Hand-over after the visit to a data-centre cabling contractor

They need a pocket pen that cleans multi-fibre MPO connectors: a dry-tape, one-click fibre cleaner, thrown away when empty. Technicians now use swabs, and dirty end faces still cause most of their failed links.

**Use**
- It must clean connectors behind a panel adapter and loose plugs. Anything needed for loose plugs must stay with the tool.
- One push with one hand makes one cleaning, and the user must hear or feel when it is done. Aim for 15 N at most. It must survive a 100 N shove and 10 N sideways at the tip.
- At least 600 cleanings, each with at least 5 mm of fresh tape across the face. Used tape must not come back over it. The user must see how much is left.
- Press with at least 3 N while wiping, but always below the 7.8 N of the connector's own ferrule spring.
- Flat and 8° faces, either way round, with or without guide pins.

**Fits**
- Adapters to IEC 61754-7: plug inner housing 5.0 x 9.54 mm, key 2.4 mm. It must not latch.
- Loose plugs: sleeve 7.7 x 12.59 mm, key 2.5 mm.
- MT ferrule: 6.4 x 2.5 mm, fibre row 2.9 mm, pins 0.7 mm at 4.6 mm centres, up to 3.3 mm long.

**Size**
- Closed: 235 x 60 x 25 mm and 60 g at most.
- Ready for a panel, the front 70 mm must pass a 20 mm square gap between cords; soft parts may bend aside.
- Space for a 35 x 8 mm label.

It lives in pockets and tool bags, indoors, so dust must stay out. Closing it between jobs must not use up tape.

Volume is 100,000 a year. It is a throwaway, so cost matters a great deal. We have the usual shop for small consumables: moulding, toolroom, printing, welding and hand assembly, with outside turners, stampers, spring makers, die cutters, platers, textile converters and fastener stockists.

## Design

Positions: x runs across from the nozzle's axis, y up from the butt of the case, z from the seam towards the front. Sizes are in mm.

**1. What the connector dictates**

The tape must cover a 2.9 fibre row yet pass between pins that leave 4.6 − 0.7 = 3.9. I choose 3.4, which leaves 0.25 a side both ways. The sideways plays of ferrule, head and tape add up to 0.05 + 0.09 + 0.1 = 0.24, so it just fits at nominal sizes. The tolerances of tape and mouldings come on top and must be worked out before release.

The hand may push with 100 N, but the ferrule may feel less than 7.8 N. A pad fixed to the nozzle would pass on the whole push. So the nozzle takes the hand's force in the adapter, and a sprung head inside it presses the ferrule.

**2. Where 600 cleanings go**

Woven polyester microfibre tape, 0.1 thick, is wound from radius 10 to 19.5: π(19.5² − 10²)/0.1 = 8.8 m. The flanges are 41 across.

- *Reels side by side:* two 41 flanges need 82, against the 60 allowed. Reels that fit carry a roll of about 13.5 radius. With 5 mm a push, the best drum (half that radius) gives 67 turns x 8.5 pushes = 570, too few.
- *Reels stacked on one axis:* this is shorter, but the tape must step sideways by its width and a flange, at least 4.6, which loads one edge.
- *Reels in line:* the centres stand 46 apart and the tape stays in one plane. The tool becomes long, which the brief allows.

The reels sit to one side of the axis, so both tape runs go straight up a slim neck, 9.5 x 14, that reaches between cords.

**3. One push, one measured feed**

The case slides 11 over the nozzle, push rod and slider. A rack on the slider turns a 24-tooth, module 1 pinion by 11/12 rad = 52.5°. Two pawls on the pinion drive 24 teeth inside the take-up drum. Three teeth make 45°, and the other 7.5° covers idle movement. On the first turns this winds 10.3 x π/4 = 8.1 mm.

A pawl on the slider that pushed the flange's rim directly would save the pinion. But 11/20.5 rad is 31°; less the same 7.5° it winds only 4.2 mm.

The feed grows to 15 mm on a full roll. A slip clutch could even it out, but the roll is long enough: (19.5 − 10.3)/0.1 = 92 turns, at 8 pushes each, gives 736.

A pawl on the take-up reel drops behind one of 32 teeth in the rear shell. The 45° step is exactly four of these. A drag pawl on the supply reel stops overrun.

The click arm on the slider is 19 long and 1.3 thick. A wedge lifts it 1.6, and it drops onto an anvil at about 10.4 of travel. The reel has turned its 45° by then, at (45° + 3.5°) x 12 = 10.2, so the click means that the feed is complete.

**4. Two springs with separate jobs**

- Return spring: 0.45 stainless wire, 4 outside, 38 coils, 0.21 N/mm. Compressed by 25 at rest and 36 at full stroke, it gives 5.3 and 7.6 N.
- Head spring: 0.35 wire, 2.6 outside, 16 coils, 0.72 N/mm. A seated ferrule pushes the head back 2, so it presses with 0.72 x 8 = 5.8 N.

The running tape pulls the head back, and I estimate that 2.6 N is left on the ferrule. A stiffer head spring would raise that, but also the tape's friction and the hand force.

**5. A soft pad between hard cheeks**

The pad is TPE of 60 Shore A and stands 0.6 above two acetal cheeks, which take much of the tape's turn. An 8° face rises 1.25 x tan 8° = 0.18 over half the ferrule's height, which leaves the pad 0.42 to sink. Slots beside the pad run down to y = 195, so 3.3 pins stay about 0.5 clear.

**6. A nose that should enter without latching**

The nozzle copies the plug's inner housing and key. Flutes let the adapter's latch hooks run without opening. Its shank, 6.5 x 10, is smaller than a plug's sleeve, so it is guided by the housing alone and would not pass as a full plug in a gauge.

**7. One cap for dust and loose plugs**

A separate plug guide would get lost. The cap therefore has a nozzle socket below and a keyed plug socket above, under a hinged lid. A moulded tether ties it to the collar. Two tongues drop into a waist on the nozzle. Capping takes an estimated 2.5 N, below the return spring's 5.3 N, so the feed does not move if the hand stops at the snap.

**8. Materials and making**

At this volume every plastic piece except the label earns its own mould.

- Shells: clear PC, 1.4 walls, 1° draft outside, so that the roll shows. The reels have one flange each and need no side cores; spoked rings in the rear shell stand in for the second.
- Nozzle, push rod, slider, head, reels: acetal, for sliding. The nozzle has two cores, the head one.
- Pinion: PA6, because it rubs on acetal teeth and unlike plastics wear better together.
- Cap, lid, tether: PP, for springy tongues and a flexible cord. The cap has two cores.
- Pad: moulded in a matt cavity and gated on its root, away from the tape.
- Springs: coiled, ends closed. Label: die-cut PET film, 9.5 x 41.
- Bought: tape and three 1.7 x 8 tapping screws. Screws let us reopen a badly threaded tool; a weld would scrap it. Two snap loops close the collar, where there is no room for screws.

**9. Assembly**

1. Wind the supply reel. Fit tether and lid to the cap.
2. Put head spring, head and pad on the push rod, and the return spring over its tail.
3. Lay the tape over the pad, snap the nozzle on and add the cap.
4. Lay pinion, slider and reels in the front shell.
5. Hold the return spring back with a fork and lay the plunger in, with the tether's stud in its seat.
6. Lead the tape round its guides, tie it to the take-up's peg and wind three turns.
7. Snap on the rear shell, drive the screws, apply the label and click a few times.

**10. Check against the brief**

- Panel and loose connectors: guiding faces met, by a nozzle of 5.0 x 9.54 with a 2.4 key and a cap mouth of 7.8 x 12.8 with a 2.6 keyway. The cap has no latches, so a loose plug is held by hand.
- Guide stays with the tool: met, by the tether.
- Hand force 15 N: **missed**. Spring 7.6 + rack 115 N mm/12 mm = 17 N on a full roll before friction; I estimate 19 N with it. Of the 4 N too many, a softer return spring with 5 N at full stroke saves 2.6, and the slicker pad named below must save the rest. Compressed as now, it has 5 x 25/36 = 3.5 N left at rest; whether that still brings the slider back and holds it against the 2.5 N of capping, and whether the push then keeps to 15 N, is to be tested.
- 100 N shove: met. Each end-stop rib carries 50 N at a lever of 1.8; over 6.9 x 1.4 that is 40 MPa, below PC's yield of about 60.
- 10 N sideways: met by these sums, and to be tested. The collar carries about 22 N, and the rod's shank, 2.8 x 3.8, sees 42 MPa at rest, its worst position; acetal yields at about 65. The front shell's finger beside the shank takes about 12 N, stands 4 free and is only about 1.1 thick. If it were 1.4 wide along the tool, like the stop rib, it would see 12 x 2/(1.4 x 1.1²/6) = 85 MPa, above PC's 60. Both fingers are therefore 3.5 wide and stand on two ribs, which brings this down to 85 x 1.4/3.5 = 34.
- Click: provided, loudness to be tested.
- 600 cleanings: met, about 730.
- 5 mm of fresh tape: estimated 6.8 over the pressed face, to be tested.
- No used tape back: a push ends with the reel up to 5° past its backstop tooth, and turning back to it gives up 1.7 mm on a full roll; to be tested. If the tape follows over the face, this overrun must be cut. The backstop's arm is the most strained piece in use, an estimated 2.3% for a moment on a full roll.
- Tape left visible: met, through the back; from the front the reels' flanges hide the rolls.
- Wiping force 3 N: **missed**, estimated 2.6 N. The pad needs a slicker TPE, so that the tape pulls the head back by 5.8 − 3 = 2.8 N at most, not 3.2; the grade is to be tested, also for residue on the tape. Below 7.8 N: met, 5.8 N seated and 6.1 N at the head's full travel.
- Flat and 8° faces: clearance met, wiping to be tested. Pins: met in length, 0.5 clear; sideways still open, see part 1.
- No latching: not shown. The flutes free the hooks for 10 behind the tip, then a ridge and the waist follow; the hooks' reach must be checked in IEC 61754-7.
- Closed size: met, 210.5 x 51 x 20.1 over hinge, label and the lid's leg, within 235 x 60 x 25.
- Mass: met, 50 g of the 60 allowed.
- 20 mm gap: met by the tool alone, 14.2 x 16 over the tether's knob. With the hard cap beside the collar it is **missed**, 11.5 + 10.5 = 22; a clip that parks the cap behind the front 70 must be drawn.
- Label: met, 9.5 x 41 for 8 x 35.
- Dust: a stepped lip and a shut lid, no gasket; to be tested. The pockets round the cap's tongues are open below and may need a skirt.
- No tape used by closing: not assured. A push above 5.3 N on the seated cap moves the slider, so a lock between cap and collar must be added.
- Cost: not costed; moulds, bought parts and hand assembly must be priced before release.

**11. Still too stiff to push, too light on the ferrule**

The model that follows still has the old return spring and pad, and no clip or lock for the cap. All of these hold up its release.

design.py (build123d, millimetres) builds the pieces and their assembly, and ends with product, the parts list, where each made piece names the folder of its shop programs. Its other words: bodies: what moves as one, the first standing still; joins: how the copies of a body hold; joints: a tree, each at 0 in the pose drawn; holds_by: the pair that keeps a setting, or hand, or load; flexible: thin and springy; stops: copies that meet at the end of a range; couples: gears, screws, belts and cables; followers: pushed along until they touch; springs: their two ends; order: each copy with the way it comes from, and how far; show: about six seconds of the product at work; stands: false if it is held, hung or bolted down; comes_out: pulls right out; pushed: stays until it is moved on; slings: cloth or cord fast to two bodies; in_place: wound, tied or threaded where it sits; limbs: a latch, tab or flap that bends as part of its piece; yearly: how many are made in a year; spec: the ratings, loads, sizes and flows of such a product; tools: tool points with their payload. Part 1 of 2:

FILE: design.py
"""Push-to-clean tape cleaner for MPO connectors.

Pieces are drawn lying on their backs: x across, y along the tool, z toward the label. UPRIGHT stands them up.
"""
from functools import cache
from math import acos, atan2, copysign, cos, degrees, dist, pi, radians, sin, tan

from build123d import *


DRAFT, RIB_DRAFT, CORE_DRAFT, PLAY, FIT, LATCH_PLAY = 1, 0.6, 0.5, 0.2, 0.05, 0.15
STROKE, HEAD_TRAVEL, HEAD_SEATED = 11, 2.5, 2  # a seated ferrule pushes the head back by 2

# Case
HALF, NECK_HALF, WALL, EDGE_R, INSIDE_R = 8, 7, 1.4, 1.5, 0.4
FLOOR = HALF - WALL
REEL_X, LOBE_R = 18.5, 24.5
SUPPLY, TAKE_UP, UPPER_LOBE = (REEL_X, LOBE_R), (REEL_X, 70.5), (REEL_X, 72.5)
LEFT, HEEL_Y, BLEND_R, WAIST_R, THROAT_R, SHOULDER_SLOPE = -7.5, 19, 18, 45, 12, 10
NECK_W, COLLAR_W = 9.5, 11.5
BODY_Y, NECK_Y, FLARE_Y, COLLAR_Y, TOP_Y = 103, 115, 144, 154, 168
EAR_W, EAR_Y, EAR_R, EAR_HALF, EAR_EDGE = 48, 2, 8.5, 4.5, 0.8
EAR_CORES, EAR_CORE_D = [(REEL_X + side * x, y) for side in (-1, 1) for x, y in ((17, 5.3), (21.8, 11.8))], 1.8
LIP_W, LIP_H, LIP_GAP = 0.65, 0.7, 0.1
LOOP_Y, LOOP_W, LOOP_X, LOOP_LEG, LOOP_BAR, CATCH_Z, BARB, BARB_W = 157.3, 6.6, COLLAR_W / 2 - 1.05, 1.2, 1.6, 5, 0.5, 3.9
LABEL_AT, LABEL_W, LABEL_L, LABEL_R, LABEL_T = (1.2, 76.5), 9.5, 41, 1, 0.1
MARK_D, MARK_DEPTH, MARK_R, CORNER_MARK_R, COLLAR_MARK_Y, NECK_MARK_Y = 5, 0.08, 13.7, 18, 164, 127  # ejector marks

# Screws, posts and ribs; a ring is (inner radius, outer radius)
SCREW_D, SCREW_L, SCREW_HEAD, PILOT_D, CLEAR_D = 1.7, 8, 3.2, 1.35, 1.9
EAR_SCREWS, TOP_SCREW = [(REEL_X + side * 20.5, 8.2) for side in (-1, 1)], (9.7, 94.4)
EAR_SEAT, TOP_SEAT, TOP_JOINT, BOSS_D, SEAT_D = 3.7, 6.5, 3.5, 4, 5.8
DOWEL, DOWEL_D, DOWEL_L, DOWEL_BOSS = (32.3, 48.5), 2.2, 2.5, 4.6
RIB, POST_D, POST_END = 1.1, 4.2, 4.5
PINION_RING, FLANGE_ARC, FLANGE_ARC_SPAN, SUPPLY_RING, SPOKE_RING = (9, 10.2), (18.2, 19.4), 236, (13.8, 15), (19.8, 21)
PARTITION, PARTITION_FROM, PARTITION_TO = (21.2, 22.4), 45, 150
RAIL_X, SIDE_RAIL_X, RAIL_TOP = -0.5, 3.3, 5
SEAT_Y, STOP_Y, CROSS_RIB_T, FINGERS_W, FINGERS_L, END_STOP_H = 106, 141.5, 1.4, 5.2, 3.5, 3
SEAT_RIB, STOP_FINGERS = (0, SEAT_Y - CROSS_RIB_T / 2), (0, STOP_Y + FINGERS_L / 2)

# Tape and reels
TAPE_W, TAPE_T = 3.4, 0.1  # the tape covers the MT ferrule's fibre row of 2.9, between its guide pins, 0.7 at 4.6
TRACK = TAPE_W / 2 + 0.3
FLANGE_R, FLANGE_T, DRUM_R, DRUM_BORE, HUB_R, BORE_D = 20.5, 1.2, 10, 8.8, 3.4, 4.3
FLANGE_TOP = TRACK + FLANGE_T
RUB_Z, SPOKE_Z = FLANGE_TOP + 0.3, TRACK + PLAY  # tops of the ribs before and behind the reels
ROLL_R, USED_R = 19.5, 10.3
GUIDE_POST, UPPER_BOSS, GUIDE_BOSS_R, LOWER_PIN = (-4, 36), (-4, 102.8), 2.3, (-2.6, 64.5)
GUIDE_R, UPPER_PIN, PIN_R, PEG_AT = 1, (-1.2, 93), 1, (0, -6.2)

# Rack, pinion and ratchets; a ratchet's gap is its idle angle, arm and start place its pawl
MODULE, TEETH, PRESSURE, BACKLASH, RACK_TEETH = 1, 24, 20, 0.16, range(-3, 7)
PITCH_R, HALF_TOOTH = MODULE * TEETH / 2, (pi * MODULE - BACKLASH) / 4
GEAR_Z, GEAR_TOP = FLANGE_TOP + PLAY, 6
SLOT, NOSE_AT, FACE_LEAN, NOSE_Z, NOSE_LEAD, WEB_Z, WEB_T = 1, 70, 26, 6, 0.7, 1.1, 1
DRIVE = dict(teeth=24, root=DRUM_BORE, gap=3.5, arm=6.9, thick=0.9, start=-4.8)
CHECK = dict(teeth=32, root=6.5, gap=1, arm=4.6, thick=0.8, start=-5.4)
TOOTH_H, CHECK_RING, ARM_ROOT, NOSE_HEEL = 0.6, 7.4, 2.5, 1.3

# Slider and click; the arm's wedge rides out over a like wedge in the shell, drops onto an anvil, and returns on the other side
SLIDER_X, SLIDER_Y, SLIDER_TOP, SLIDER_R = -3.8, 57, 102.5, 0.8
BOX_W, BOX_L, FORK_T, ROD_NECK, KNOB_L = 4.6, 4.2, 1.2, 1.6, 1.5
CLICK_Y, CLICK_L, CLICK_T, CLICK_LIFT, CLICK_AFTER = 75, 16, 1.3, 1.6, 10.4
WEDGE, ANVIL = [(0, 0), (0.35, 0), (1.05, 0.8), (1.05, 2.6), (0.6, 2.1)], (0.7, -1.7, -3.2)
CLICK_EDGE = (SLIDER_X + CLICK_T - CLICK_LIFT, CLICK_Y - CLICK_AFTER)

# Push rod, nozzle and head
ROD_D, CROSSHEAD = 2.8, (4.2, 2.5, 9.6)
ROD_END, NOZZLE_Y, SHOULDER_Y, TIP_Y = 160, 161.5, 184.5, 198
WAIST_Y, RIDGE_Y, FLUTE_Y, BAND_Y, WAIST_D, FLUTE_W, FLUTE_RAMP, BAND_H, TIP_CHAMFER = 185.7, 186.4, 188, 189.4, 7.9, 3.7, 20, 5.2, 0.25
NOZZLE_W, NOZZLE_D, NOZZLE_MARK_Y, PIP_Y, PIP_D = 6.5, 10, 181.7, 168.3, 2.4
PLUG_H, PLUG_NECK, PLUG_W, PLUG_CROWN, KEY_W, KEY_H = 5, 8.44, 9.54, 0.6, 2.4, 0.6  # sizes of an MPO plug's inner housing, IEC 61754-7
NOZZLE_BORE, LEDGE_Y, LUG_L, STEM_D, SPIGOT_L, SNAP_T, PIP_H, GATE_STUB = (4.3, 7.8), 183.4, 1.4, 1.5, 2.5, 0.8, 0.55, 0.35
TIP_BORE, TIP_NOTCH, HEAD_W, HEAD_PLAY, CHEEK_TOP, CHEEK_R = (3.45, 5.9), 0.7, 2.8, 0.15, 198.5, 0.5
FERRULE_W, FERRULE_DEPTH, FERRULE_LEAD = 6.5, 1.3, 0.4  # centres an MT ferrule of 6.4 x 2.5, which stands 1 proud of its plug
PAD_T, PAD_TOP, CROWN_R = 1.4, 199.1, 0.5
PAD_Y, ROOT_W, ROOT_L, SQUEEZE, PIN_SLOT_Y = 196.6, 1.3, 2, 0.1, 195
RETURN_SPRING = dict(wire=0.45, outer=4, active_coils=38, free_length=58, fitted_length=STOP_Y - CROSSHEAD[1] - SEAT_Y)
HEAD_SPRING = dict(wire=0.35, outer=2.6, active_coils=16, free_length=16, fitted_length=10)
FORK_SEAT, END_Y = LEDGE_Y - LUG_L - HEAD_SPRING["fitted_length"], ROD_END - STROKE

# Cap, lid and tether
CAP_W, CAP_D, CAP_TOP, CAP_LIFT, LID_T, LID_OPEN = 10.5, 15, 207.3, 16, 2.5, 270.5
MOUTH, FUNNEL = (7.8, 12.8, 3), 2.2  # takes an MPO plug's sleeve of 7.7 x 12.59, IEC 61754-7
SOCKET = (PLUG_H + PLAY, PLUG_W + 0.3)
TONGUE_Y, TONGUE_W, TONGUE_T, BEAD_LAND, BEAD_LEAD = 193, 3.4, 0.9, 0.2, 0.55
PIVOT_D, KNUCKLE_R, KNUCKLE_W, HINGE_W, THROAT, THROAT_AT, HINGE_GRIP = 1.6, 1.5, 5.2, 8.4, 1.3, 135, 0.08
PIVOT = (-(CAP_W + PIVOT_D) / 2 - 0.1, CAP_TOP + LID_T - PIVOT_D / 2)
LEG_END, LEG_GAP = 190.5, 1.5
LEG_BACK = [(CAP_TOP + LID_T, 3), (195, 3.15), (191.4, 4.5)]  # the leg's outer face: y, and how far behind the cap
CATCH_AT, CATCH_L, GROOVE_TOP = (-2.5, 194), 2, 197
CATCH = [(-0.2, 0), (-0.2, 1.5), (0.75, 2.3), (1.1, 2.3), (3, 1.4), (3, 0)]  # across, and how far behind the cap
ANCHOR_Y, STUD_Y, TETHER_D, TETHER_R, STUD_D, STUD_T, KNOB_W = 163, 205.8, 1.4, 2.6, 2.8, 0.7, 2.6
TETHER = [(MOUTH[0] / 2, STUD_Y), (7.2, STUD_Y), (25.8, 187.6), (5, 183.2), (5, 179), (21.3, 172), (21.3, 166.6), (10, ANCHOR_Y), (LOOP_X - STUD_T - 0.1, ANCHOR_Y)]

UPRIGHT, FLIP, BASE, CUT = Rot(90, 0, 0), Rot(180, 0, 0), (Align.CENTER, Align.CENTER, Align.MIN), Mode.SUBTRACT


def level(z):
    return Plane.XY.offset(z)


def station(y):
    """A sketch plane across the tool, facing its tip."""
    return Plane((0, y, 0), x_dir=(1, 0, 0), z_dir=(0, 1, 0))


def polar(r, angle, centre=(0, 0)):
    return centre[0] + r * cos(radians(angle)), centre[1] + r * sin(radians(angle))


def span(x0, x1, y0, y1, mode=Mode.ADD):
    """A rectangle between limits."""
    with Locations((min(x0, x1), min(y0, y1))):
        Rectangle(abs(x1 - x0), abs(y1 - y0), align=Align.MIN, mode=mode)


def drafted_section(w, d, radius):
    """A rounded rectangle with draft to either side of its parting line."""
    x = w / 2 - d / 2 * tan(radians(RIB_DRAFT))
    Polygon((x, d / 2), (-x, d / 2), (-w / 2, 0), (-x, -d / 2), (x, -d / 2), (w / 2, 0))
    fillet([v for v in vertices() if abs(v.Y) > 1], radius)


def ring(at, r0, r1, top, start=0, arc=360, foot=-FLOOR):
    """A drafted round rib on a shell's floor; r0 = 0 gives a post."""
    lean = (top - foot) * tan(radians(RIB_DRAFT))
    with BuildPart() as rib:
        with BuildSketch(Plane.XZ.rotated((0, 0, start))):
            Polygon((r0, foot), (r1, foot), (r1 - lean, top), (r0 and r0 + lean, top))
        revolve(axis=Axis.Z, revolution_arc=arc)
    return Pos(at) * rib.part


def face_angle(r, root):
    """The angle at which a tooth's working face crosses radius r; the face stands square to its pawl."""
    return NOSE_AT - degrees((root - r) * tan(radians(FACE_LEAN)) / r)


def ratchet(teeth, root, gap, **_):
    """The room inside a ring of saw teeth, which stops a pawl that points clockwise."""
    crest = root - TOOTH_H
    tooth = [(crest, face_angle(crest, root) - 0.8), (crest, face_angle(crest, root)), (root, NOSE_AT), (root, NOSE_AT + gap + 1.2)]
    with BuildSketch() as room:
        Polygon(*[polar(r, a - gap + k * 360 / teeth) for k in range(teeth) for r, a in tooth])
    return room.sketch


def pawl(root, arm, thick, start, **_):
    """Window, arm and nose of a spring pawl that points clockwise."""
    tip, foot = root - 0.1, root - 0.1 - TOOTH_H
    point, front, back = polar(tip, face_angle(tip, root)), polar(foot, face_angle(foot, root)), polar(foot, NOSE_AT + 6)
    heel = back[0] - NOSE_HEEL
    with BuildSketch() as nose:
        Polygon((heel, arm + thick), (heel, arm), (front[0], arm), front, point, polar(tip, NOSE_AT + 1), back, (back[0] - PLAY, arm + thick))
    with BuildSketch() as blade:
        span(start - ARM_ROOT, back[0] - PLAY, arm, arm + thick)
        add(nose.sketch)
    with BuildSketch() as window:
        span(start, front[0] + SLOT, arm - SLOT, arm + thick + SLOT)
    return window.sketch, blade.sketch, nose.sketch


def lead_in(end, rise, root, **_):
    """A cone that bevels the free end of a pawl's nose, so that the teeth press it aside as they go together."""
    with BuildPart() as cone:
        with BuildSketch(Plane.XZ):
            Polygon((root - TOOTH_H - 0.1, end), (root, end), (root, end + rise))
        revolve(axis=Axis.Z)
    return cone.part


def reverse(sketch):
    """The same pawl or ratchet, for the other way round."""
    return sketch.mirror(Plane.YZ)


@cache
def outline(inset=0):
    """The case at its seam."""
    heel, crown = (LEFT, HEEL_Y), polar(LOBE_R, 90 - SHOULDER_SLOPE, UPPER_LOBE)
    throat = (NECK_W / 2, crown[1] + (crown[0] - NECK_W / 2) * tan(radians(SHOULDER_SLOPE)))
    touch = polar(LOBE_R, 180 + degrees(atan2(LOBE_R - HEEL_Y, REEL_X - LEFT) + acos(LOBE_R / dist(heel, SUPPLY))), SUPPLY)
    right = [(NECK_W / 2, FLARE_Y), (COLLAR_W / 2, COLLAR_Y), (COLLAR_W / 2, TOP_Y)]
    left = [*[(-x, y) for x, y in right[::-1]], (-NECK_W / 2, NECK_Y), (LEFT, BODY_Y), heel]
    waist = (REEL_X + LOBE_R / 4, (SUPPLY[1] + UPPER_LOBE[1]) / 2)
    with BuildSketch() as plan:
        Polygon(touch, SUPPLY, crown, throat, *right, *left)
        with Locations(SUPPLY, UPPER_LOBE):
            Circle(LOBE_R)
        for corner, radius in [(waist, WAIST_R), (throat, THROAT_R), *[(at, BLEND_R) for at in right[:2] + left[1:]]]:
            fillet(vertices().sort_by_distance((*corner, 0))[0], radius)
        if inset:
            offset(amount=-inset, kind=Kind.INTERSECTION)
    return plan.sketch


@cache
def form(inset=0):
    """Half of the case from the seam up, solid; with an inset, the room inside it."""
    with BuildPart() as half:
        with BuildSketch():
            add(outline(inset))
            if inset:  # thicker cheeks guide the nozzle
                for side in (1, -1):
                    span(side * (NOZZLE_W / 2 + PLAY), side * COLLAR_W, END_Y - CROSS_RIB_T, TOP_Y, CUT)
        extrude(amount=HALF + 1, taper=DRAFT)
        with BuildSketch(Plane.YZ):  # the neck is thinner than body and collar
            face = [(-1, HALF), (BODY_Y, HALF), (NECK_Y, NECK_HALF), (FLARE_Y, NECK_HALF), (COLLAR_Y, HALF), (TOP_Y + 1, HALF)]
            Polygon(*[(y, z - inset) for y, z in face], (TOP_Y + 1, 2 * HALF), (-1, 2 * HALF))
            fillet(vertices().filter_by_position(Axis.X, BODY_Y, COLLAR_Y), 3 * BLEND_R)
        extrude(amount=2 * LOBE_R, both=True, mode=CUT)
        rim = [e for e in edges() if e.bounding_box().min.Z > NECK_HALF - inset - 0.1 and abs(e.center().X) > 1]
        fillet([e for e in rim if e.center().Y < FLARE_Y] if inset else rim, INSIDE_R if inset else EDGE_R)
    return half.part


def openings():
    """The collar's mouth, and the seat of the tether's stud."""
    with BuildPart() as cut:
        with BuildSketch(level(-(NOZZLE_D + PLAY) / 2)):
            with Locations((0, TOP_Y)):
                Rectangle(NOZZLE_W + PLAY, 4 * WALL)
        extrude(amount=HALF, taper=-DRAFT)
        with Locations(Pos(0, ANCHOR_Y) * Rot(0, 90, 0)):
            Cylinder((STUD_D + PLAY) / 2, LOOP_X, align=BASE)
            Cylinder((TETHER_D + PLAY) / 2, COLLAR_W, align=BASE)
    return cut.part


@cache
def half_shell():
    """What both shells share, lying open side up: wall, screw ears, mouth, spring seat and stops."""
    with BuildPart() as ears:
        with BuildSketch():
            span(REEL_X - EAR_W / 2, REEL_X + EAR_W / 2, EAR_Y, SUPPLY[1])
            fillet(vertices().group_by(Axis.Y)[0], EAR_R)
        extrude(amount=EAR_HALF, taper=DRAFT)
        fillet(edges().group_by(Axis.Z)[-1], EAR_EDGE)
        with BuildSketch():
            with Locations(*EAR_CORES):
                Circle(EAR_CORE_D / 2)
        extrude(amount=EAR_HALF - WALL, taper=DRAFT, mode=CUT)
    with BuildPart() as shell:
        add([form().mirror(Plane.XY), ears.part.mirror(Plane.XY)])
        add(form(WALL).mirror(Plane.XY), mode=CUT)
        add(openings(), mode=CUT)
        with BuildSketch(level(-FLOOR - 0.1)):  # spring seat and rest stop, from wall to wall on both sides of the tape's track
            span(LEFT + WALL, NECK_W / 2, SEAT_Y - CROSS_RIB_T, SEAT_Y)
            span(1 - NECK_W / 2, NECK_W / 2 - 1, STOP_Y, STOP_Y + CROSS_RIB_T)
        extrude(amount=FLOOR + 0.1 - TRACK, taper=RIB_DRAFT)
        with BuildSketch(level(-FLOOR - 0.1)):  # end stop of the stroke
            span(-NECK_W / 2, NECK_W / 2, END_Y - CROSS_RIB_T, END_Y)
        extrude(amount=END_STOP_H)
        with BuildSketch(level(-FLOOR)):  # guide rib for the nozzle
            span(-RIB / 2, RIB / 2, END_Y, TOP_Y - WALL / 2)
        extrude(amount=FLOOR - (NOZZLE_D + PLAY) / 2)
        flare = Pos(0, (FLARE_Y + COLLAR_Y) / 2, -(NECK_HALF + HALF) / 2) * Rot(degrees(atan2(NECK_HALF - HALF, COLLAR_Y - FLARE_Y)), 0, 0)
        with Locations(Pos(0, COLLAR_MARK_Y, -HALF), flare):
            Cylinder(MARK_D / 2, 2 * MARK_DEPTH, mode=CUT)
        with Locations((0, NECK_MARK_Y, WALL - NECK_HALF)):
            Cylinder(MARK_D / 4, 2 * MARK_DEPTH, mode=CUT)
    return shell.part


def lip(gap=0):
    """The stepped lip along the seam, as a band; with a gap, its rebate."""
    add(outline(WALL - LIP_W - gap))
    add(outline(WALL + gap), mode=CUT)
    span(-COLLAR_W, COLLAR_W, FLARE_Y - 1 + gap, TOP_Y, CUT)

def make_front_shell():
    with BuildPart() as shell:
        add(half_shell())
        with BuildSketch():
            lip()
        extrude(amount=LIP_H)
        add([ring(TAKE_UP, *PINION_RING, -GEAR_TOP - PLAY), ring(TAKE_UP, *FLANGE_ARC, -RUB_Z, -FLANGE_ARC_SPAN / 2, FLANGE_ARC_SPAN), ring(SUPPLY, *SUPPLY_RING, -RUB_Z)])
        add([ring(at, 0, POST_D / 2, POST_END) for at in (SUPPLY, TAKE_UP)])
        add([ring(SUPPLY, 0, HUB_R - PLAY, -RUB_Z), ring(GUIDE_POST, 0, GUIDE_R, POST_END), ring(TOP_SCREW, 0, BOSS_D / 2, TOP_JOINT), ring(DOWEL, 0, DOWEL_BOSS / 2, 0)])
        add(ring(SUPPLY, *PARTITION, TRACK, PARTITION_FROM, PARTITION_TO - PARTITION_FROM))  # keeps used tape from the clean roll
        with BuildSketch(level(-FLOOR)):
            with Locations(polar(PARTITION[0] + RIB / 2, PARTITION_FROM, SUPPLY)):
                span(0, 4.5, -RIB / 2, RIB / 2)
        extrude(amount=FLOOR, taper=RIB_DRAFT)
        with BuildSketch(level(-FLOOR - 0.1)):  # fingers that guide the rod and hold the tape clear of the spring
            with Locations(SEAT_RIB):
                SlotOverall(FINGERS_W, CROSS_RIB_T)
            with Locations(STOP_FINGERS):  # longer, for side loads at the tip
                RectangleRounded(FINGERS_W, FINGERS_L, CROSS_RIB_T / 2)
            with Locations(SEAT_RIB, STOP_FINGERS):
                Rectangle(ROD_D + 2 * FIT, 2 * FINGERS_L, mode=CUT)
        extrude(amount=FLOOR + TRACK, taper=RIB_DRAFT)
        with BuildSketch(level(-FLOOR)):  # the tape's shoulder at its post, and a second rib under the longer fingers
            span(LEFT + WALL / 2, GUIDE_POST[0] + 2 * GUIDE_R, GUIDE_POST[1] - RIB / 2, GUIDE_POST[1] + RIB / 2)
            span(1 - NECK_W / 2, NECK_W / 2 - 1, STOP_Y + FINGERS_L + PLAY - RIB, STOP_Y + FINGERS_L + PLAY)
        extrude(amount=FLOOR - TRACK, taper=RIB_DRAFT)
        with BuildSketch(level(-FLOOR)):  # rails of the slider
            span(RAIL_X - RIB / 2, RAIL_X + RIB / 2, GUIDE_POST[1], SEAT_Y - 1)
            span(SIDE_RAIL_X - RIB / 2, SIDE_RAIL_X + RIB / 2, SLIDER_Y - STROKE - RIB, SEAT_Y - 1)
            with Locations(CLICK_EDGE):  # wedge and anvil of the click
                Polygon(*WEDGE)
                span(ANVIL[0], RAIL_X - CLICK_EDGE[0], *ANVIL[1:])
        extrude(amount=FLOOR - RAIL_TOP)
        with BuildSketch(level(-FLOOR)):
            with Locations(SUPPLY):  # drag teeth
                Circle(CHECK_RING)
                add(reverse(ratchet(**CHECK)), mode=CUT)
            with Locations((REEL_X - PITCH_R, SLIDER_Y - STROKE - RIB), (GUIDE_POST[0] + 1.5, GUIDE_POST[1])):  # ribs under the slider and to the guide post
                Rectangle(8, RIB)
        extrude(amount=FLOOR - RUB_Z)
        for at, d, top, bottom in [(SUPPLY, POST_D / 2, POST_END, -FLOOR), (TAKE_UP, POST_D / 2, POST_END, -FLOOR),
                                   (DOWEL, DOWEL_D + 2 * FIT, 0, -FLOOR), (TOP_SCREW, PILOT_D, TOP_JOINT, -RUB_Z)]:
            with BuildSketch(level(top)):  # cores of the posts, dowel hole and pilot hole
                with Locations(at):
                    Circle(d / 2)
            extrude(amount=bottom - top, taper=RIB_DRAFT, mode=CUT)
        with Locations(*EAR_SCREWS):
            Hole(PILOT_D / 2, HALF)
        with BuildSketch(level(-FLOOR)):
            with Locations(*[polar(MARK_R, a, TAKE_UP) for a in (90, 270)], *[polar(CORNER_MARK_R, a, SUPPLY) for a in range(45, 360, 90)]):
                Circle(MARK_D / 2)
        extrude(amount=-MARK_DEPTH, mode=CUT)
        for side in (1, -1):  # recess and barb for each snap loop
            with BuildSketch():
                span(side * (LOOP_X - FIT), side * COLLAR_W, LOOP_Y - (LOOP_W + PLAY) / 2, LOOP_Y + (LOOP_W + PLAY) / 2)
            extrude(amount=-HALF, taper=-RIB_DRAFT, mode=CUT)
            with BuildSketch(station(LOOP_Y)):
                barb = [(-0.3, 0), (-FIT, 0), (BARB, CATCH_Z - BARB), (BARB, CATCH_Z - FIT), (-0.3, CATCH_Z - FIT)]
                Polygon(*[(side * (LOOP_X + x), z) for x, z in barb[::side]])
            extrude(amount=BARB_W / 2, both=True)
    return shell.part.mirror(Plane.XY)

def loop_window(side):
    """A snap loop's window, and the groove in the wall through which it is moulded."""
    with BuildPart() as window:
        with BuildSketch(level(CATCH_Z)):
            span(side * (LOOP_X + 0.03), side * (COLLAR_W / 2 + 1), LOOP_Y - LOOP_W / 2 + LOOP_LEG, LOOP_Y + LOOP_W / 2 - LOOP_LEG)
        extrude(amount=-CATCH_Z - HALF, taper=-RIB_DRAFT)
    return window.part


def make_rear_shell():
    with BuildPart() as shell:
        add(half_shell())
        with BuildSketch():
            lip(LIP_GAP)
        extrude(amount=-LIP_H - LIP_GAP, mode=CUT)
        rim = sum(SPOKE_RING) / 2
        for at, hub in ((SUPPLY, HUB_R - RIB / 2), (TAKE_UP, DRUM_R - RIB / 2)):  # spoked rings keep the rolls flat
            add([ring(at, *SPOKE_RING, -SPOKE_Z), ring(at, POST_D / 2, HUB_R, -SPOKE_Z)])
            with BuildSketch(level(-FLOOR)):
                with Locations(at):
                    with PolarLocations((hub + rim) / 2, 4, 45):
                        Rectangle(rim - hub, RIB)
            extrude(amount=FLOOR - SPOKE_Z, taper=RIB_DRAFT)
        add(ring(TAKE_UP, DRUM_BORE, DRUM_R, -SPOKE_Z))
        with BuildSketch(level(-FLOOR)):  # backstop teeth
            with Locations(TAKE_UP):
                Circle(CHECK_RING)
                add(ratchet(**CHECK), mode=CUT)
        extrude(amount=FLOOR - RUB_Z)
        with BuildSketch(level(-FLOOR - 0.1)):  # a rail behind each of the slider's pins keeps the tape on it
            span(RAIL_X - RIB / 2, RAIL_X + RIB / 2, TAKE_UP[1] + 7, SEAT_Y - 1)
            with Locations(LOWER_PIN):
                span(-RIB / 2, RIB / 2, -STROKE - 4, 0)
                span(-RIB / 2, 1.7, -1.5, 2)
        extrude(amount=FLOOR + 0.1 - SPOKE_Z, taper=RIB_DRAFT)
        add([ring(at, GUIDE_R, GUIDE_BOSS_R, -SPOKE_Z) for at in (GUIDE_POST, UPPER_BOSS)])  # these bound the clean tape; the lower takes the post's end
        with BuildSketch(level(-FLOOR - 0.1)):  # saddle that keeps the rod in the slider's fork
            with Locations(SEAT_RIB):
                Rectangle(ROD_D - PLAY, CROSS_RIB_T)
        extrude(amount=FLOOR - ROD_D / 2, taper=RIB_DRAFT)
        add([ring(DOWEL, 0, DOWEL_BOSS / 2, 0), ring(DOWEL, 0, DOWEL_D / 2, DOWEL_L, foot=0), ring(TOP_SCREW, 0, SEAT_D / 2, -TOP_JOINT)])
        with BuildSketch(level(-FLOOR)):  # web from the screw's seat to the wall
            with Locations(Pos(TOP_SCREW) * Rot(0, 0, -25)):
                span(-BOSS_D / 2, BOSS_D / 2, 0, BOSS_D + 0.3)
        extrude(amount=FLOOR - TOP_JOINT - PLAY)
        with Locations(Pos(*DOWEL, -HALF) * FLIP):  # core of the dowel's boss
            Hole(DOWEL_D / 2, FLOOR)
        for places, face, seat in (([TOP_SCREW], HALF, TOP_SEAT), (EAR_SCREWS, EAR_HALF, EAR_SEAT)):
            with Locations(*[Pos(*at, -face) * FLIP for at in places]):
                CounterBoreHole(CLEAR_D / 2, SCREW_HEAD / 2 + 2 * FIT, face - seat, HALF)
        with BuildSketch(level(-FLOOR)):
            with Locations(SUPPLY, TAKE_UP):
                with PolarLocations(MARK_R, 2, 90):
                    Circle(MARK_D / 2)
        extrude(amount=-MARK_DEPTH, mode=CUT)
        for side in (1, -1):  # snap loops close the collar
            with BuildSketch():
                span(side * LOOP_X, side * COLLAR_W / 2, LOOP_Y - LOOP_W / 2, LOOP_Y + LOOP_W / 2)
            extrude(amount=CATCH_Z + LOOP_BAR, taper=RIB_DRAFT)
            add(loop_window(side), mode=CUT)
    return shell.part


def reel(web_z):
    """Flange, hub, and a drum that is cored up to its web and slit for the tape's end."""
    with BuildPart() as wheel:
        with BuildSketch(Plane.XZ):
            Polygon((BORE_D / 2, -TRACK), (HUB_R - FIT, -TRACK), (HUB_R, web_z), (DRUM_BORE, web_z), (DRUM_BORE + FIT, -TRACK), (DRUM_R - FIT, -TRACK),
                    (DRUM_R, TRACK), (FLANGE_R, TRACK), (FLANGE_R, FLANGE_TOP), (BORE_D / 2 + FIT, FLANGE_TOP))
        revolve(axis=Axis.Z)
        with BuildSketch(level(WEB_Z)):
            span(-SLOT / 2, SLOT / 2, -DRUM_R - 1, -DRUM_BORE + 1)
        extrude(amount=-TRACK - WEB_Z, taper=-RIB_DRAFT, mode=CUT)
    return wheel.part


def add_pawl(sketches, heights):
    """Cuts a pawl's window, then raises its arm and its nose, each between two levels."""
    for sketch, (z0, z1), mode in zip(sketches, heights, (CUT, Mode.ADD, Mode.ADD)):
        extrude(level(z0) * sketch, z1 - z0, dir=(0, 0, 1), mode=mode)


def make_supply_reel():
    with BuildPart() as wheel:
        add(reel(TRACK))
        add_pawl(map(reverse, pawl(**CHECK)), [(TRACK, FLANGE_TOP), (TRACK, FLANGE_TOP), (FLANGE_TOP, NOSE_Z)])  # drag pawl
        add(lead_in(NOSE_Z, -NOSE_LEAD, **CHECK), mode=CUT)
    return wheel.part


def make_take_up_reel():
    with BuildPart() as wheel:
        add(reel(WEB_Z - WEB_T))
        with BuildSketch(level(WEB_Z)):  # drive ratchet
            add(reverse(ratchet(**DRIVE)))
            Circle(HUB_R, mode=CUT)
        extrude(amount=FLANGE_TOP - WEB_Z, mode=CUT)
        add_pawl(pawl(**CHECK), [(WEB_Z - WEB_T, WEB_Z), (-TRACK, WEB_Z), (-NOSE_Z, -TRACK)])  # backstop
        add(lead_in(-NOSE_Z, NOSE_LEAD, **CHECK), mode=CUT)
        with BuildSketch(level(WEB_Z - WEB_T)):  # the tape's end is tied round this peg
            with Locations(PEG_AT):
                Circle(PIN_R)
        extrude(amount=WEB_T - WEB_Z - TRACK)
    return wheel.part


def make_pinion():
    base = PITCH_R * cos(radians(PRESSURE))

    def flank(r):
        """Half the angle of an involute tooth at radius r."""
        roll, pitch = acos(base / r), radians(PRESSURE)
        return degrees(HALF_TOOTH / PITCH_R + tan(pitch) - pitch - tan(roll) + roll)

    radii = (base, PITCH_R, PITCH_R + MODULE)
    with BuildSketch() as tooth:
        with BuildLine():
            sides = [ThreePointArc(*[polar(r, side * flank(r)) for r in radii]) for side in (1, -1)]
            Line(sides[0] @ 1, sides[1] @ 1)
            Polyline(sides[0] @ 0, *[polar(PITCH_R - 1.4 * MODULE, side * (flank(base) + 1)) for side in (1, -1)], sides[1] @ 0)
        make_face()
    with BuildPart() as gear:
        with BuildSketch(level(GEAR_Z)):
            Circle(PITCH_R - 1.25 * MODULE)
            with PolarLocations(0, TEETH, 180 / TEETH):
                add(tooth.sketch)
            Circle(BORE_D / 2 + FIT, mode=CUT)
        extrude(amount=GEAR_TOP - GEAR_Z)
        for turn in (0, 180):  # two drive pawls
            add_pawl([Rot(0, 0, turn) * reverse(s) for s in pawl(**DRIVE)], [(GEAR_Z, GEAR_TOP), (GEAR_Z, GEAR_TOP), (WEB_Z + PLAY, GEAR_Z)])
        add(lead_in(WEB_Z + PLAY, NOSE_LEAD, **DRIVE), mode=CUT)
    return gear.part


def make_slider():
    pitch_x, slope = REEL_X - PITCH_R, tan(radians(PRESSURE))
    with BuildPart() as slider:
        with BuildSketch(level(GEAR_Z)):
            span(SLIDER_X, pitch_x - 1.25 * MODULE, SLIDER_Y, SLIDER_TOP)
            fillet(vertices(), SLIDER_R)
            with Locations(*[(pitch_x, TAKE_UP[1] + k * pi * MODULE) for k in RACK_TEETH]):
                Polygon(*[(x * MODULE, side * (HALF_TOOTH - x * MODULE * slope)) for x, side in [(-1.25, -1), (1, -1), (1, 1), (-1.25, 1)]])
            with Locations((SLIDER_X, CLICK_Y)):  # click arm
                span(CLICK_T, RAIL_X - (RIB + PLAY) / 2 - SLIDER_X, -4, CLICK_L, CUT)
                span(0, CLICK_T, -4, SLOT - 4, CUT)
        extrude(amount=FLOOR - PLAY - GEAR_Z)
        with BuildSketch(level(FLOOR)):  # grooves for the rails, and room for the click's wedge and anvil
            for x, play in ((RAIL_X, PLAY), (SIDE_RAIL_X, 3 * PLAY)):
                span(x - (RIB + play) / 2, x + (RIB + play) / 2, SLIDER_Y, SLIDER_TOP)
            span(SLIDER_X, RAIL_X, CLICK_EDGE[1] - 3.5, CLICK_Y + 4)
            with Locations(Pos(SLIDER_X + CLICK_T, CLICK_Y) * Rot(0, 0, 180)):
                Polygon(*WEDGE, mode=CUT)
        extrude(amount=RAIL_TOP - PLAY - FLOOR, mode=CUT)
        with BuildSketch(level(GEAR_Z)):  # tape pins, and the box for the rod's knob
            with Locations(UPPER_PIN, LOWER_PIN):
                Circle(PIN_R)
            with Locations((0, SLIDER_TOP - BOX_L / 2)):
                RectangleRounded(BOX_W, BOX_L, SLIDER_R)
        extrude(amount=-GEAR_Z - TRACK, taper=RIB_DRAFT)
        with BuildSketch(level(ROD_D / 2 + 2 * FIT)):  # pocket and fork into which the rod hooks
            span(-ROD_D / 2 - FIT, ROD_D / 2 + FIT, SLIDER_TOP - FORK_T - KNOB_L - LATCH_PLAY, SLIDER_TOP - FORK_T)
        extrude(amount=-HALF, taper=-RIB_DRAFT, mode=CUT)
        with BuildSketch(station(SLIDER_TOP)):
            Circle(ROD_NECK / 2 + FIT)
            span(-ROD_NECK / 2 - FIT, ROD_NECK / 2 + FIT, 0, HALF)
        extrude(amount=-FORK_T - FIT, mode=CUT)
    return slider.part


def make_push_rod():
    neck_y, arm_end = SLIDER_TOP - FORK_T, PIP_Y + PIP_D / 2 + PLAY
    wide, deep = (size / 2 + (LEDGE_Y - FORK_SEAT) * tan(radians(CORE_DRAFT)) - 0.02 for size in NOZZLE_BORE)
    web = deep - SNAP_T - SLOT
    with BuildPart() as pip:  # a round barb, sloped toward the nozzle's tip
        Cylinder(PIP_D / 2 - LATCH_PLAY, PIP_H, align=BASE)
        split(bisect_by=Plane((0, PIP_D / 2, 0), z_dir=(0, 0.4, 1)), keep=Keep.BOTTOM)
    with BuildPart() as rod:
        with BuildSketch(station(FORK_SEAT)):  # plug that fills the nozzle's bore at both its ends
            Rectangle(2 * wide, 2 * deep)
        extrude(amount=NOZZLE_Y - FORK_SEAT, taper=-CORE_DRAFT)
        with BuildSketch(station(FORK_SEAT)):  # ways for the tape
            with GridLocations(ROD_D + 2 * SLOT, 0, 2, 1):
                Rectangle(2 * SLOT, 2 * web)
        extrude(amount=NOZZLE_Y - FORK_SEAT, mode=CUT)
        with BuildSketch(Plane.YZ):  # slots that free two snap arms
            for side in (1, -1):
                span(NOZZLE_Y + SLOT, arm_end + SLOT, side * web, side * (web + SLOT))
                span(arm_end, arm_end + SLOT, side * web, side * NOZZLE_D)
        extrude(amount=NOZZLE_W, both=True, mode=CUT)
        add([Rot(0, turn, 0) * Pos(0, PIP_Y, deep) * pip.part for turn in (0, 180)])
        with BuildSketch(Plane.YZ):  # shoulder, and a flat shank that carries side loads back to the stop rib
            span(ROD_END, NOZZLE_Y, PLAY - NOZZLE_D / 2, NOZZLE_D / 2 - PLAY)
            span(STOP_Y, ROD_END, PLAY / 2 - TRACK, TRACK - PLAY / 2)
        extrude(amount=ROD_D / 2, both=True)
        with Locations((0, STOP_Y - CROSSHEAD[1] / 2)):
            Box(*CROSSHEAD)
        with BuildSketch():
            span(0, ROD_D / 2, neck_y - KNOB_L, STOP_Y - CROSSHEAD[1])
            span(ROD_NECK / 2, ROD_D, neck_y, SLIDER_TOP + LATCH_PLAY, CUT)
            span(0, STEM_D / 2, FORK_SEAT, FORK_SEAT + SPIGOT_L)
        revolve(axis=Axis.Y)
    return rod.part


def nozzle_bore():
    with BuildPart() as core:
        for size, start, end in ((NOZZLE_BORE, LEDGE_Y, NOZZLE_Y), (TIP_BORE, TIP_Y, LEDGE_Y)):
            with BuildSketch(station(start)):
                Rectangle(*size)
            extrude(amount=end - start, taper=-CORE_DRAFT)
    return core.part


def nozzle_mouth():
    """The broad walls end short of the crowned ones, which funnel the ferrule in between them."""
    side = [(TIP_Y, FERRULE_W / 2 + FERRULE_LEAD), (TIP_Y - FERRULE_LEAD * 1.5, FERRULE_W / 2), (TIP_Y - TIP_NOTCH, FERRULE_W / 2)]
    with BuildPart() as core:
        with BuildSketch(Plane.YZ):
            Polygon(*side, *[(y, -z) for y, z in side[::-1]])
        extrude(amount=PLUG_H, both=True)
        with Locations((0, TIP_Y)):
            Box(TIP_BORE[0], 2 * FERRULE_DEPTH, FERRULE_W)
    return core.part


def plug_section(high, wide):
    """The section of an MPO plug's inner housing, with crowned ends."""
    x, z = high / 2 - FIT, wide / 2 - PLUG_CROWN
    with BuildSketch() as section:
        with BuildLine():
            for side in (1, -1):
                Polyline((side * x, -z), (side * high / 2, 0), (side * x, z))
                ThreePointArc((-x, side * z), (0, side * wide / 2), (x, side * z))
        make_face()
    return section.sketch


def make_nozzle():
    rows = [(SHOULDER_Y, BAND_H, PLUG_W), (BAND_Y - 0.6, BAND_H, PLUG_W), (BAND_Y, PLUG_H, PLUG_W),
            (TIP_Y - 2 * TIP_CHAMFER, PLUG_H, PLUG_W), (TIP_Y, PLUG_H - 2 * TIP_CHAMFER, PLUG_W - 2 * TIP_CHAMFER)]
    with BuildSketch() as flutes:
        Rectangle(FLUTE_W, 2 * PLUG_W)
        add(plug_section(PLUG_H, PLUG_NECK), mode=CUT)
    with BuildPart() as nozzle:
        loft([station(y) * plug_section(high, wide) for y, high, wide in rows], ruled=True)
        for flute in (station(FLUTE_Y) * flutes.sketch).faces():  # the adapter's latch hooks run in these without opening; they end in a ramp
            extrude(flute, TIP_Y - FLUTE_Y, dir=(0, 1, 0), mode=CUT)
            extrude(flute, FLUTE_Y - WAIST_Y, dir=(0, -1, copysign(tan(radians(FLUTE_RAMP)), flute.center().Z)), mode=CUT)
        with BuildSketch(Plane.YZ):  # waist, as wide as the flutes, for the cap's tongues
            for side in (1, -1):
                Polygon(*[(y, side * d / 2) for y, d in [(SHOULDER_Y, WAIST_D), (WAIST_Y, WAIST_D), (RIDGE_Y, PLUG_W + FIT), (SHOULDER_Y, PLUG_W + FIT)]][::side])
        extrude(amount=FLUTE_W / 2, both=True, mode=CUT)
        with BuildSketch(station(SHOULDER_Y)):  # key
            span(-PLUG_H / 2 - KEY_H, 0, -KEY_W / 2, KEY_W / 2)
        extrude(amount=TIP_Y - TIP_NOTCH - SHOULDER_Y)
        with BuildSketch(station(NOZZLE_Y)):
            drafted_section(NOZZLE_W, NOZZLE_D, 0.5)
        extrude(amount=SHOULDER_Y - NOZZLE_Y)
        add([nozzle_bore(), nozzle_mouth()], mode=CUT)
        with Locations((0, PIP_Y)):
            Cylinder(PIP_D / 2, NOZZLE_D, mode=CUT)
        with Locations((0, NOZZLE_MARK_Y, NOZZLE_D / 2)):
            Cylinder(0.3 * MARK_D, 2 * MARK_DEPTH, mode=CUT)
    return nozzle.part


def make_head():
    lug_y = LEDGE_Y - LUG_L
    with BuildSketch() as core:
        span(-HEAD_W / 2, HEAD_W / 2, lug_y, CHEEK_TOP)
        fillet(vertices().group_by(Axis.Y)[-1], CHEEK_R)
    with BuildPart() as head:
        with BuildSketch(station(CHEEK_TOP)):
            Rectangle(TIP_BORE[0] - HEAD_PLAY, TIP_BORE[1] - HEAD_PLAY)
        extrude(amount=LEDGE_Y - CHEEK_TOP, taper=-CORE_DRAFT)
        with BuildSketch(station(lug_y)):  # lugs, well clear of the bore
            Rectangle(TIP_BORE[0], NOZZLE_BORE[1] - 2 * GATE_STUB)
        extrude(amount=LUG_L)
        with BuildSketch():  # the tape's track, between flanges, runs up the sides and round two hard cheeks
            span(-HEAD_W, HEAD_W, lug_y, CHEEK_TOP)
            add(core.sketch, mode=CUT)
        extrude(amount=(TAPE_W + PLAY) / 2, both=True, mode=CUT)
        with BuildSketch(station(lug_y)):  # stem
            Circle(STEM_D / 2)
        extrude(amount=FORK_SEAT + SPIGOT_L + HEAD_TRAVEL - lug_y)
        add(head_slot(), mode=CUT)
    return head.part

def head_slot():
    """The slot between the cheeks: the pad's seat, a pocket for its root, and room for the ferrule's guide pins on either side."""
    with BuildPart() as slot:
        with BuildSketch(Plane.YZ):
            span(PIN_SLOT_Y, CHEEK_TOP, -TIP_BORE[1], TIP_BORE[1])
            span(PIN_SLOT_Y, PAD_Y, -TAPE_W / 2, TAPE_W / 2, CUT)
            span(PAD_Y - 1.3 * ROOT_L, PAD_Y, -ROOT_W / 2, ROOT_W / 2)
        extrude(amount=(PAD_T - SQUEEZE) / 2, both=True)
    return slot.part


def make_pad():
    """A cushion of matt, oil-free TPE, 60 Shore A, which yields to a ferrule's 8 degree polish; the tape slides over it with a friction of about 0.5."""
    with BuildPart() as pad:
        with BuildSketch():
            span(-PAD_T / 2, PAD_T / 2, PAD_Y, PAD_TOP)
            fillet(vertices().group_by(Axis.Y)[-1], CROWN_R)
        extrude(amount=TAPE_W / 2, both=True)
        with BuildSketch(station(PAD_Y)):  # root
            Rectangle(PAD_T, ROOT_W)
        extrude(amount=-ROOT_L)
        chamfer(edges().group_by(Axis.Y)[0], 0.3)
    return pad.part


def tube(inner, outer, length):
    with BuildPart() as part:
        with BuildSketch():
            Circle(outer)
            Circle(inner, mode=CUT)
        extrude(amount=length)
    return part.part


def coil(wire, outer, fitted_length, **_):
    return tube(outer / 2 - wire, outer / 2, fitted_length)


def make_return_spring():
    return coil(**RETURN_SPRING)


def make_head_spring():
    return coil(**HEAD_SPRING)


def cap_sockets():
    """The cap's keyed sockets: one takes the nozzle from below, one guides a loose MPO plug from above."""
    keyway, ledge = (-PLUG_H / 2 - KEY_H - PLAY, 0, -(KEY_W + PLAY) / 2, (KEY_W + PLAY) / 2), CAP_TOP - MOUTH[2]
    with BuildPart() as lower:
        with BuildSketch(station(TIP_Y)):
            x, z = SOCKET[0] / 2, SOCKET[1] / 2 - PLUG_CROWN
            Polygon((x, -z), (x, z), (TONGUE_W / 2, z + 0.3), (-TONGUE_W / 2, z + 0.3), (-x, z), (-x, -z), (-TONGUE_W / 2, -z - 0.3), (TONGUE_W / 2, -z - 0.3))
            span(*keyway)
        extrude(amount=SHOULDER_Y - TIP_Y, taper=-RIB_DRAFT)
        with BuildSketch(station(TONGUE_Y)):  # pockets round the tongues
            with GridLocations(0, SOCKET[1] + TONGUE_T, 1, 2):
                Rectangle(TONGUE_W + 2 * SLOT, TONGUE_T + 2 * SLOT - 0.3)
        extrude(amount=SHOULDER_Y - TONGUE_Y, taper=-CORE_DRAFT)
    with BuildPart() as upper:
        with BuildSketch(station(TIP_Y)):  # this lane forms the tongues' inner faces
            Rectangle(TONGUE_W, SOCKET[1])
        extrude(amount=TONGUE_Y - TIP_Y, taper=CORE_DRAFT)
        for limits in ((-SOCKET[0] / 2, SOCKET[0] / 2, -SOCKET[1] / 2, SOCKET[1] / 2), keyway):  # socket and keyway, each under a funnel
            with BuildSketch(station(TIP_Y)):
                span(*limits)
            guide = extrude(amount=ledge - FUNNEL - TIP_Y, taper=-CORE_DRAFT)
            with BuildSketch(station(ledge), mode=Mode.PRIVATE) as mouth:
                Rectangle(*MOUTH[:2])
            loft([guide.faces().sort_by(Axis.Y)[-1], mouth.sketch.face()], ruled=True)
        extrude(mouth.sketch, MOUTH[2])
        for d, slot, depth in ((STUD_D + 2 * FIT, STUD_D + 2 * FIT, STUD_T), (TETHER_D, TETHER_D - 0.3, WALL)):  # keyhole for the tether
            with BuildSketch(Plane.YZ.offset(MOUTH[0] / 2)):
                with Locations((STUD_Y, 0)):
                    Circle(d / 2)
                span(STUD_Y, CAP_TOP, -slot / 2, slot / 2)
            extrude(amount=depth)
    return lower.part, upper.part

def make_guide_cap():
    root, tip, bead, end = SOCKET[1] / 2 - FIT, PLUG_W / 2 + 0.03, WAIST_D / 2, SHOULDER_Y + PLAY
    tongue = [(TONGUE_Y, root), (RIDGE_Y, tip), (WAIST_Y, bead), (WAIST_Y - BEAD_LAND, bead), (end, bead + BEAD_LEAD),
              (end, bead + BEAD_LEAD + TONGUE_T), (RIDGE_Y, tip + TONGUE_T), (TONGUE_Y, root + TONGUE_T)]
    with BuildPart() as cap:
        with BuildSketch(station(SHOULDER_Y)):
            drafted_section(CAP_W, CAP_D, 0.8)
        extrude(amount=CAP_TOP - SHOULDER_Y)
        add(cap_sockets(), mode=CUT)
        with BuildSketch(Plane.YZ):  # two spring tongues whose beads drop into the nozzle's waist
            for side in (1, -1):
                Polygon(*[(y, side * z) for y, z in tongue[::side]])
        extrude(amount=TONGUE_W / 2, both=True)
        with BuildSketch():
            Polygon((-CAP_W / 2, CAP_TOP), (-MOUTH[0] / 2 - FIT, CAP_TOP), polar(KNUCKLE_R, 0, PIVOT), polar(KNUCKLE_R, -70, PIVOT))
            with Locations(Pos(PIVOT) * Rot(0, 0, THROAT_AT)):
                Circle(KNUCKLE_R)
                Circle((PIVOT_D - HINGE_GRIP) / 2, mode=CUT)
                jaw = [(0, THROAT / 2), (PIVOT_D / 2 - PLAY, THROAT / 2), (KNUCKLE_R, PIVOT_D / 2 + PLAY)]
                Polygon(*[(x, -y) for x, y in jaw], *jaw[::-1], mode=CUT)
        extrude(amount=KNUCKLE_W / 2, both=True)
        with BuildSketch(Plane.XZ.offset(-CATCH_AT[1])):  # catch for the lid's leg, steep against opening
            Polygon(*[(CATCH_AT[0] + x, -CAP_D / 2 - out) for x, out in CATCH])
        extrude(amount=-CATCH_L)
    return cap.part


def make_lid():
    back, lean = -CAP_D / 2, (CAP_TOP - LEG_END) * tan(radians(RIB_DRAFT))
    leg = [*LEG_BACK, (LEG_END, LEG_BACK[-1][1] - 0.9), (LEG_END, LEG_GAP + lean), (CAP_TOP, LEG_GAP)]
    with BuildPart() as lid:
        with BuildSketch(Plane.YZ):  # plate and leg
            Polygon((CAP_TOP, CAP_D / 2), (CAP_TOP + LID_T, CAP_D / 2), *[(y, back - out) for y, out in leg])
        extrude(amount=CAP_W / 2, both=True)
        with BuildSketch():  # draft on the leg's edges
            for side in (1, -1):
                Polygon(*[(side * CAP_W / 2, CAP_TOP), (side * (CAP_W / 2 - lean), LEG_END), (side * CAP_W / 2, LEG_END)][::side])
        extrude(amount=-CAP_D, mode=CUT)
        with BuildSketch(Plane.XZ.offset(-GROOVE_TOP)):  # groove into which the cap's catch drops
            span(CATCH_AT[0], CATCH_AT[0] + CATCH[-1][0], back, back - CATCH[2][1] - FIT)
        extrude(amount=GROOVE_TOP - LEG_END, taper=-RIB_DRAFT, mode=CUT)
        with BuildSketch():  # two cheeks carry the pin, flush with the top, so that the lid folds flat against the cap
            Polygon((-CAP_W / 2, CAP_TOP), (-CAP_W / 2, CAP_TOP + LID_T), *[polar(PIVOT_D / 2, a, PIVOT) for a in (90, 235)])
        extrude(amount=HINGE_W / 2, both=True)
        with BuildSketch():
            span(-CAP_W, -MOUTH[0] / 2, CAP_TOP, CAP_TOP + LID_T)
        extrude(amount=(KNUCKLE_W + PLAY) / 2, both=True, mode=CUT)
        with Locations(PIVOT):
            Cylinder(PIVOT_D / 2, HINGE_W)
    return lid.part


def make_tether():
    with BuildPart() as tether:
        with BuildLine() as path:
            FilletPolyline(*TETHER, radius=TETHER_R)
        with BuildSketch(Plane(path.line @ 0, z_dir=path.line % 0)):
            Circle(TETHER_D / 2)
        sweep()
        with BuildSketch(*[Plane((x, y, 0), z_dir=(1, 0, 0)) for x, y in (TETHER[0], TETHER[-1])]):  # studs behind the walls of cap and collar
            Circle(STUD_D / 2)
        extrude(amount=STUD_T)
        with Locations(Pos(CAP_W / 2 + FIT, STUD_Y) * Rot(0, 90, 0)):  # collar that keeps the stud out of the cap's mouth
            Cylinder(STUD_D / 2 - PLAY, STUD_T, align=BASE)
        with Locations(Pos(COLLAR_W / 2 + 0.1, ANCHOR_Y) * Rot(0, 90, 0)):
            Cylinder(STUD_D / 2, KNOB_W, align=BASE)
        fillet([e for e in edges(Select.LAST).filter_by(GeomType.CIRCLE) if e.radius > TETHER_D / 2 + 0.1], 0.5)
    return tether.part


def make_label():
    with BuildPart() as label:
        with BuildSketch():
            RectangleRounded(LABEL_W, LABEL_L, LABEL_R)
        extrude(amount=LABEL_T)
    return label.part


def make_screw():
    with BuildPart() as screw:
        with BuildSketch(Plane.XZ):
            Polygon((0, -SCREW_L), (0.15, -SCREW_L), (SCREW_D / 2, 0.8 * SCREW_D - SCREW_L), (SCREW_D / 2, 0), (SCREW_HEAD / 2, 0), (SCREW_HEAD / 2, 0.8), (1.1, 1.4), (0, 1.4))
        revolve(axis=Axis.Z)
        with BuildSketch(faces().sort_by(Axis.Z)[-1]):
            Rectangle(1.8, 0.4)
            Rectangle(0.4, 1.8)
        extrude(amount=-0.8, mode=CUT)
    return screw.part


def make_tape_run():
    """The tape between the reels, taut round its guides: (centre, radius), negative where it bends left."""
    finger_x, finger_r = (FINGERS_W - CROSS_RIB_T) / 2, CROSS_RIB_T / 2
    tip = [((PAD_T / 2 - CROWN_R, PAD_TOP - CROWN_R), CROWN_R), ((HEAD_W / 2 - CHEEK_R, CHEEK_TOP - CHEEK_R), CHEEK_R)]
    guides = [(SUPPLY, ROLL_R - TAPE_T), (GUIDE_POST, GUIDE_R), *[((-x, y), r) for (x, y), r in tip[::-1]], *tip, *[((finger_x, y), finger_r) for y in (STOP_Y + FINGERS_L - finger_r, SEAT_RIB[1])],
              ((BOX_W / 2 - SLIDER_R, SLIDER_TOP - BOX_L + SLIDER_R), SLIDER_R), (UPPER_PIN, -PIN_R - TAPE_T), (LOWER_PIN, -PIN_R - TAPE_T), (TAKE_UP, -USED_R)]
    sides = [degrees(atan2(b[1] - a[1], b[0] - a[0]) + acos((r - s) / dist(a, b))) for (a, r), (b, s) in zip(guides, guides[1:])]
    with BuildPart() as run:
        with BuildSketch():
            with BuildLine():
                for t in (0, TAPE_T):
                    for k, side in enumerate(sides):
                        (a, r), (b, s) = guides[k:k + 2]
                        Line(polar(r + t, side, a), polar(s + t, side, b))
                        if k:
                            RadiusArc(polar(r + t, sides[k - 1], a), polar(r + t, side, a), r + t)
                for (at, r), side in ((guides[0], sides[0]), (guides[-1], sides[-1])):
                    Line(polar(r, side, at), polar(r + TAPE_T, side, at))
            make_face()
        extrude(amount=TAPE_W / 2, both=True)
    return run.part


if __name__ == "__main__":
    screw, seats = make_screw(), [(*TOP_SCREW, -TOP_SEAT), *[(*at, -EAR_SEAT) for at in EAR_SCREWS]]
    assembly = Compound(children=[
        UPRIGHT * make_front_shell(),  # Front shell-1
        UPRIGHT * make_rear_shell(),  # Rear shell-1
        *[UPRIGHT * Pos(seat) * FLIP * screw for seat in seats],  # Screw
        UPRIGHT * Pos(*LABEL_AT, HALF) * make_label(),  # Label-1
        UPRIGHT * make_nozzle(),  # Nozzle-1
        UPRIGHT * make_push_rod(),  # Push rod-1
        UPRIGHT * make_slider(),  # Slider-1
        Pos(0, 0, SEAT_Y) * make_return_spring(),  # Return spring-1
        UPRIGHT * make_head(),  # Head-1
        UPRIGHT * make_pad(),  # Pad-1
        Pos(0, 0, FORK_SEAT) * make_head_spring(),  # Head spring-1
        UPRIGHT * Pos(TAKE_UP) * make_pinion(),  # Pinion-1
        UPRIGHT * Pos(TAKE_UP) * make_take_up_reel(),  # Take-up reel-1
        UPRIGHT * Pos(SUPPLY) * make_supply_reel(),  # Supply reel-1
        UPRIGHT * Pos(*SUPPLY, -TAPE_W / 2) * tube(DRUM_R, ROLL_R, TAPE_W),  # Tape roll-1
        UPRIGHT * make_tape_run(),  # Tape run-1
        UPRIGHT * Pos(*TAKE_UP, -TAPE_W / 2) * tube(DRUM_R, USED_R, TAPE_W),  # Used tape-1
        UPRIGHT * make_guide_cap(),  # Guide cap-1
        UPRIGHT * make_tether(),  # Tether-1
        UPRIGHT * make_lid(),  # Lid-1
    ])


def up(x, y, z=0):
    """A point of the lying tool, as it stands."""
    return [x, -z, y]


def pawl_limb(name, of, at, z0, z1, root, arm, thick, start, way=1, turn=1, **_):
    """A pawl's arm, which bends at its root: way = -1 points anticlockwise, turn = -1 is the second of a pair."""
    x, y = polar(root, NOSE_AT)
    corners = [(way * turn * u, turn * v) for u, v in ((start + FIT, arm - 0.3), (x + 0.5, y + 0.1))]
    return {"name": name, "of": of, "box": [[*map(min, *corners), z0 - 0.1], [*map(max, *corners), z1 + 0.1]],
            "at": up(at[0] + way * turn * start, at[1] + turn * (arm + thick / 2), (z0 + z1) / 2), "axis": up(0, 0, -way), "range": [0, 5]}


FRONT, BEHIND, ABOVE, BELOW = up(0, 0, 1), up(0, 0, -1), up(0, 1), up(0, -1)
POM, BLACK, BLUE, MILKY = "acetal (POM)", "black plastic", "#0a8fe8 clear plastic", "#f4f4f2 clear plastic"
MADE = {"Front shell": ("PC", BLUE), "Rear shell": ("PC", BLUE), "Nozzle": (POM, BLACK), "Push rod": (POM, BLACK), "Slider": (POM, BLACK), "Head": (POM, BLACK),
        "Pad": ("TPE", "#f07810 rubber"), "Pinion": ("PA6", BLACK), "Take-up reel": (POM, BLACK), "Supply reel": (POM, BLACK),
        "Return spring": ("stainless steel 304", "stainless steel"), "Head spring": ("stainless steel 304", "stainless steel"),
        "Guide cap": ("PP", MILKY), "Lid": ("PP", MILKY), "Tether": ("PP", "#f4f4f2 plastic"), "Label": ("PET", "white plastic")}
TAPE, CLOTH = f"woven polyester microfibre tape {TAPE_W} x {TAPE_T}", {"material": "fabric", "finish": "white fabric"}
TONGUES = {"front tongue": 1, "rear tongue": -1}
PAWLS, FEED = ["drive pawl 1", "drive pawl 2"], 3 * 360 / DRIVE["teeth"]  # each push winds the tape on by three teeth
product = {
    "name": "MPO one-click fibre cleaner",
    "yearly": 100000,
    "stands": False,
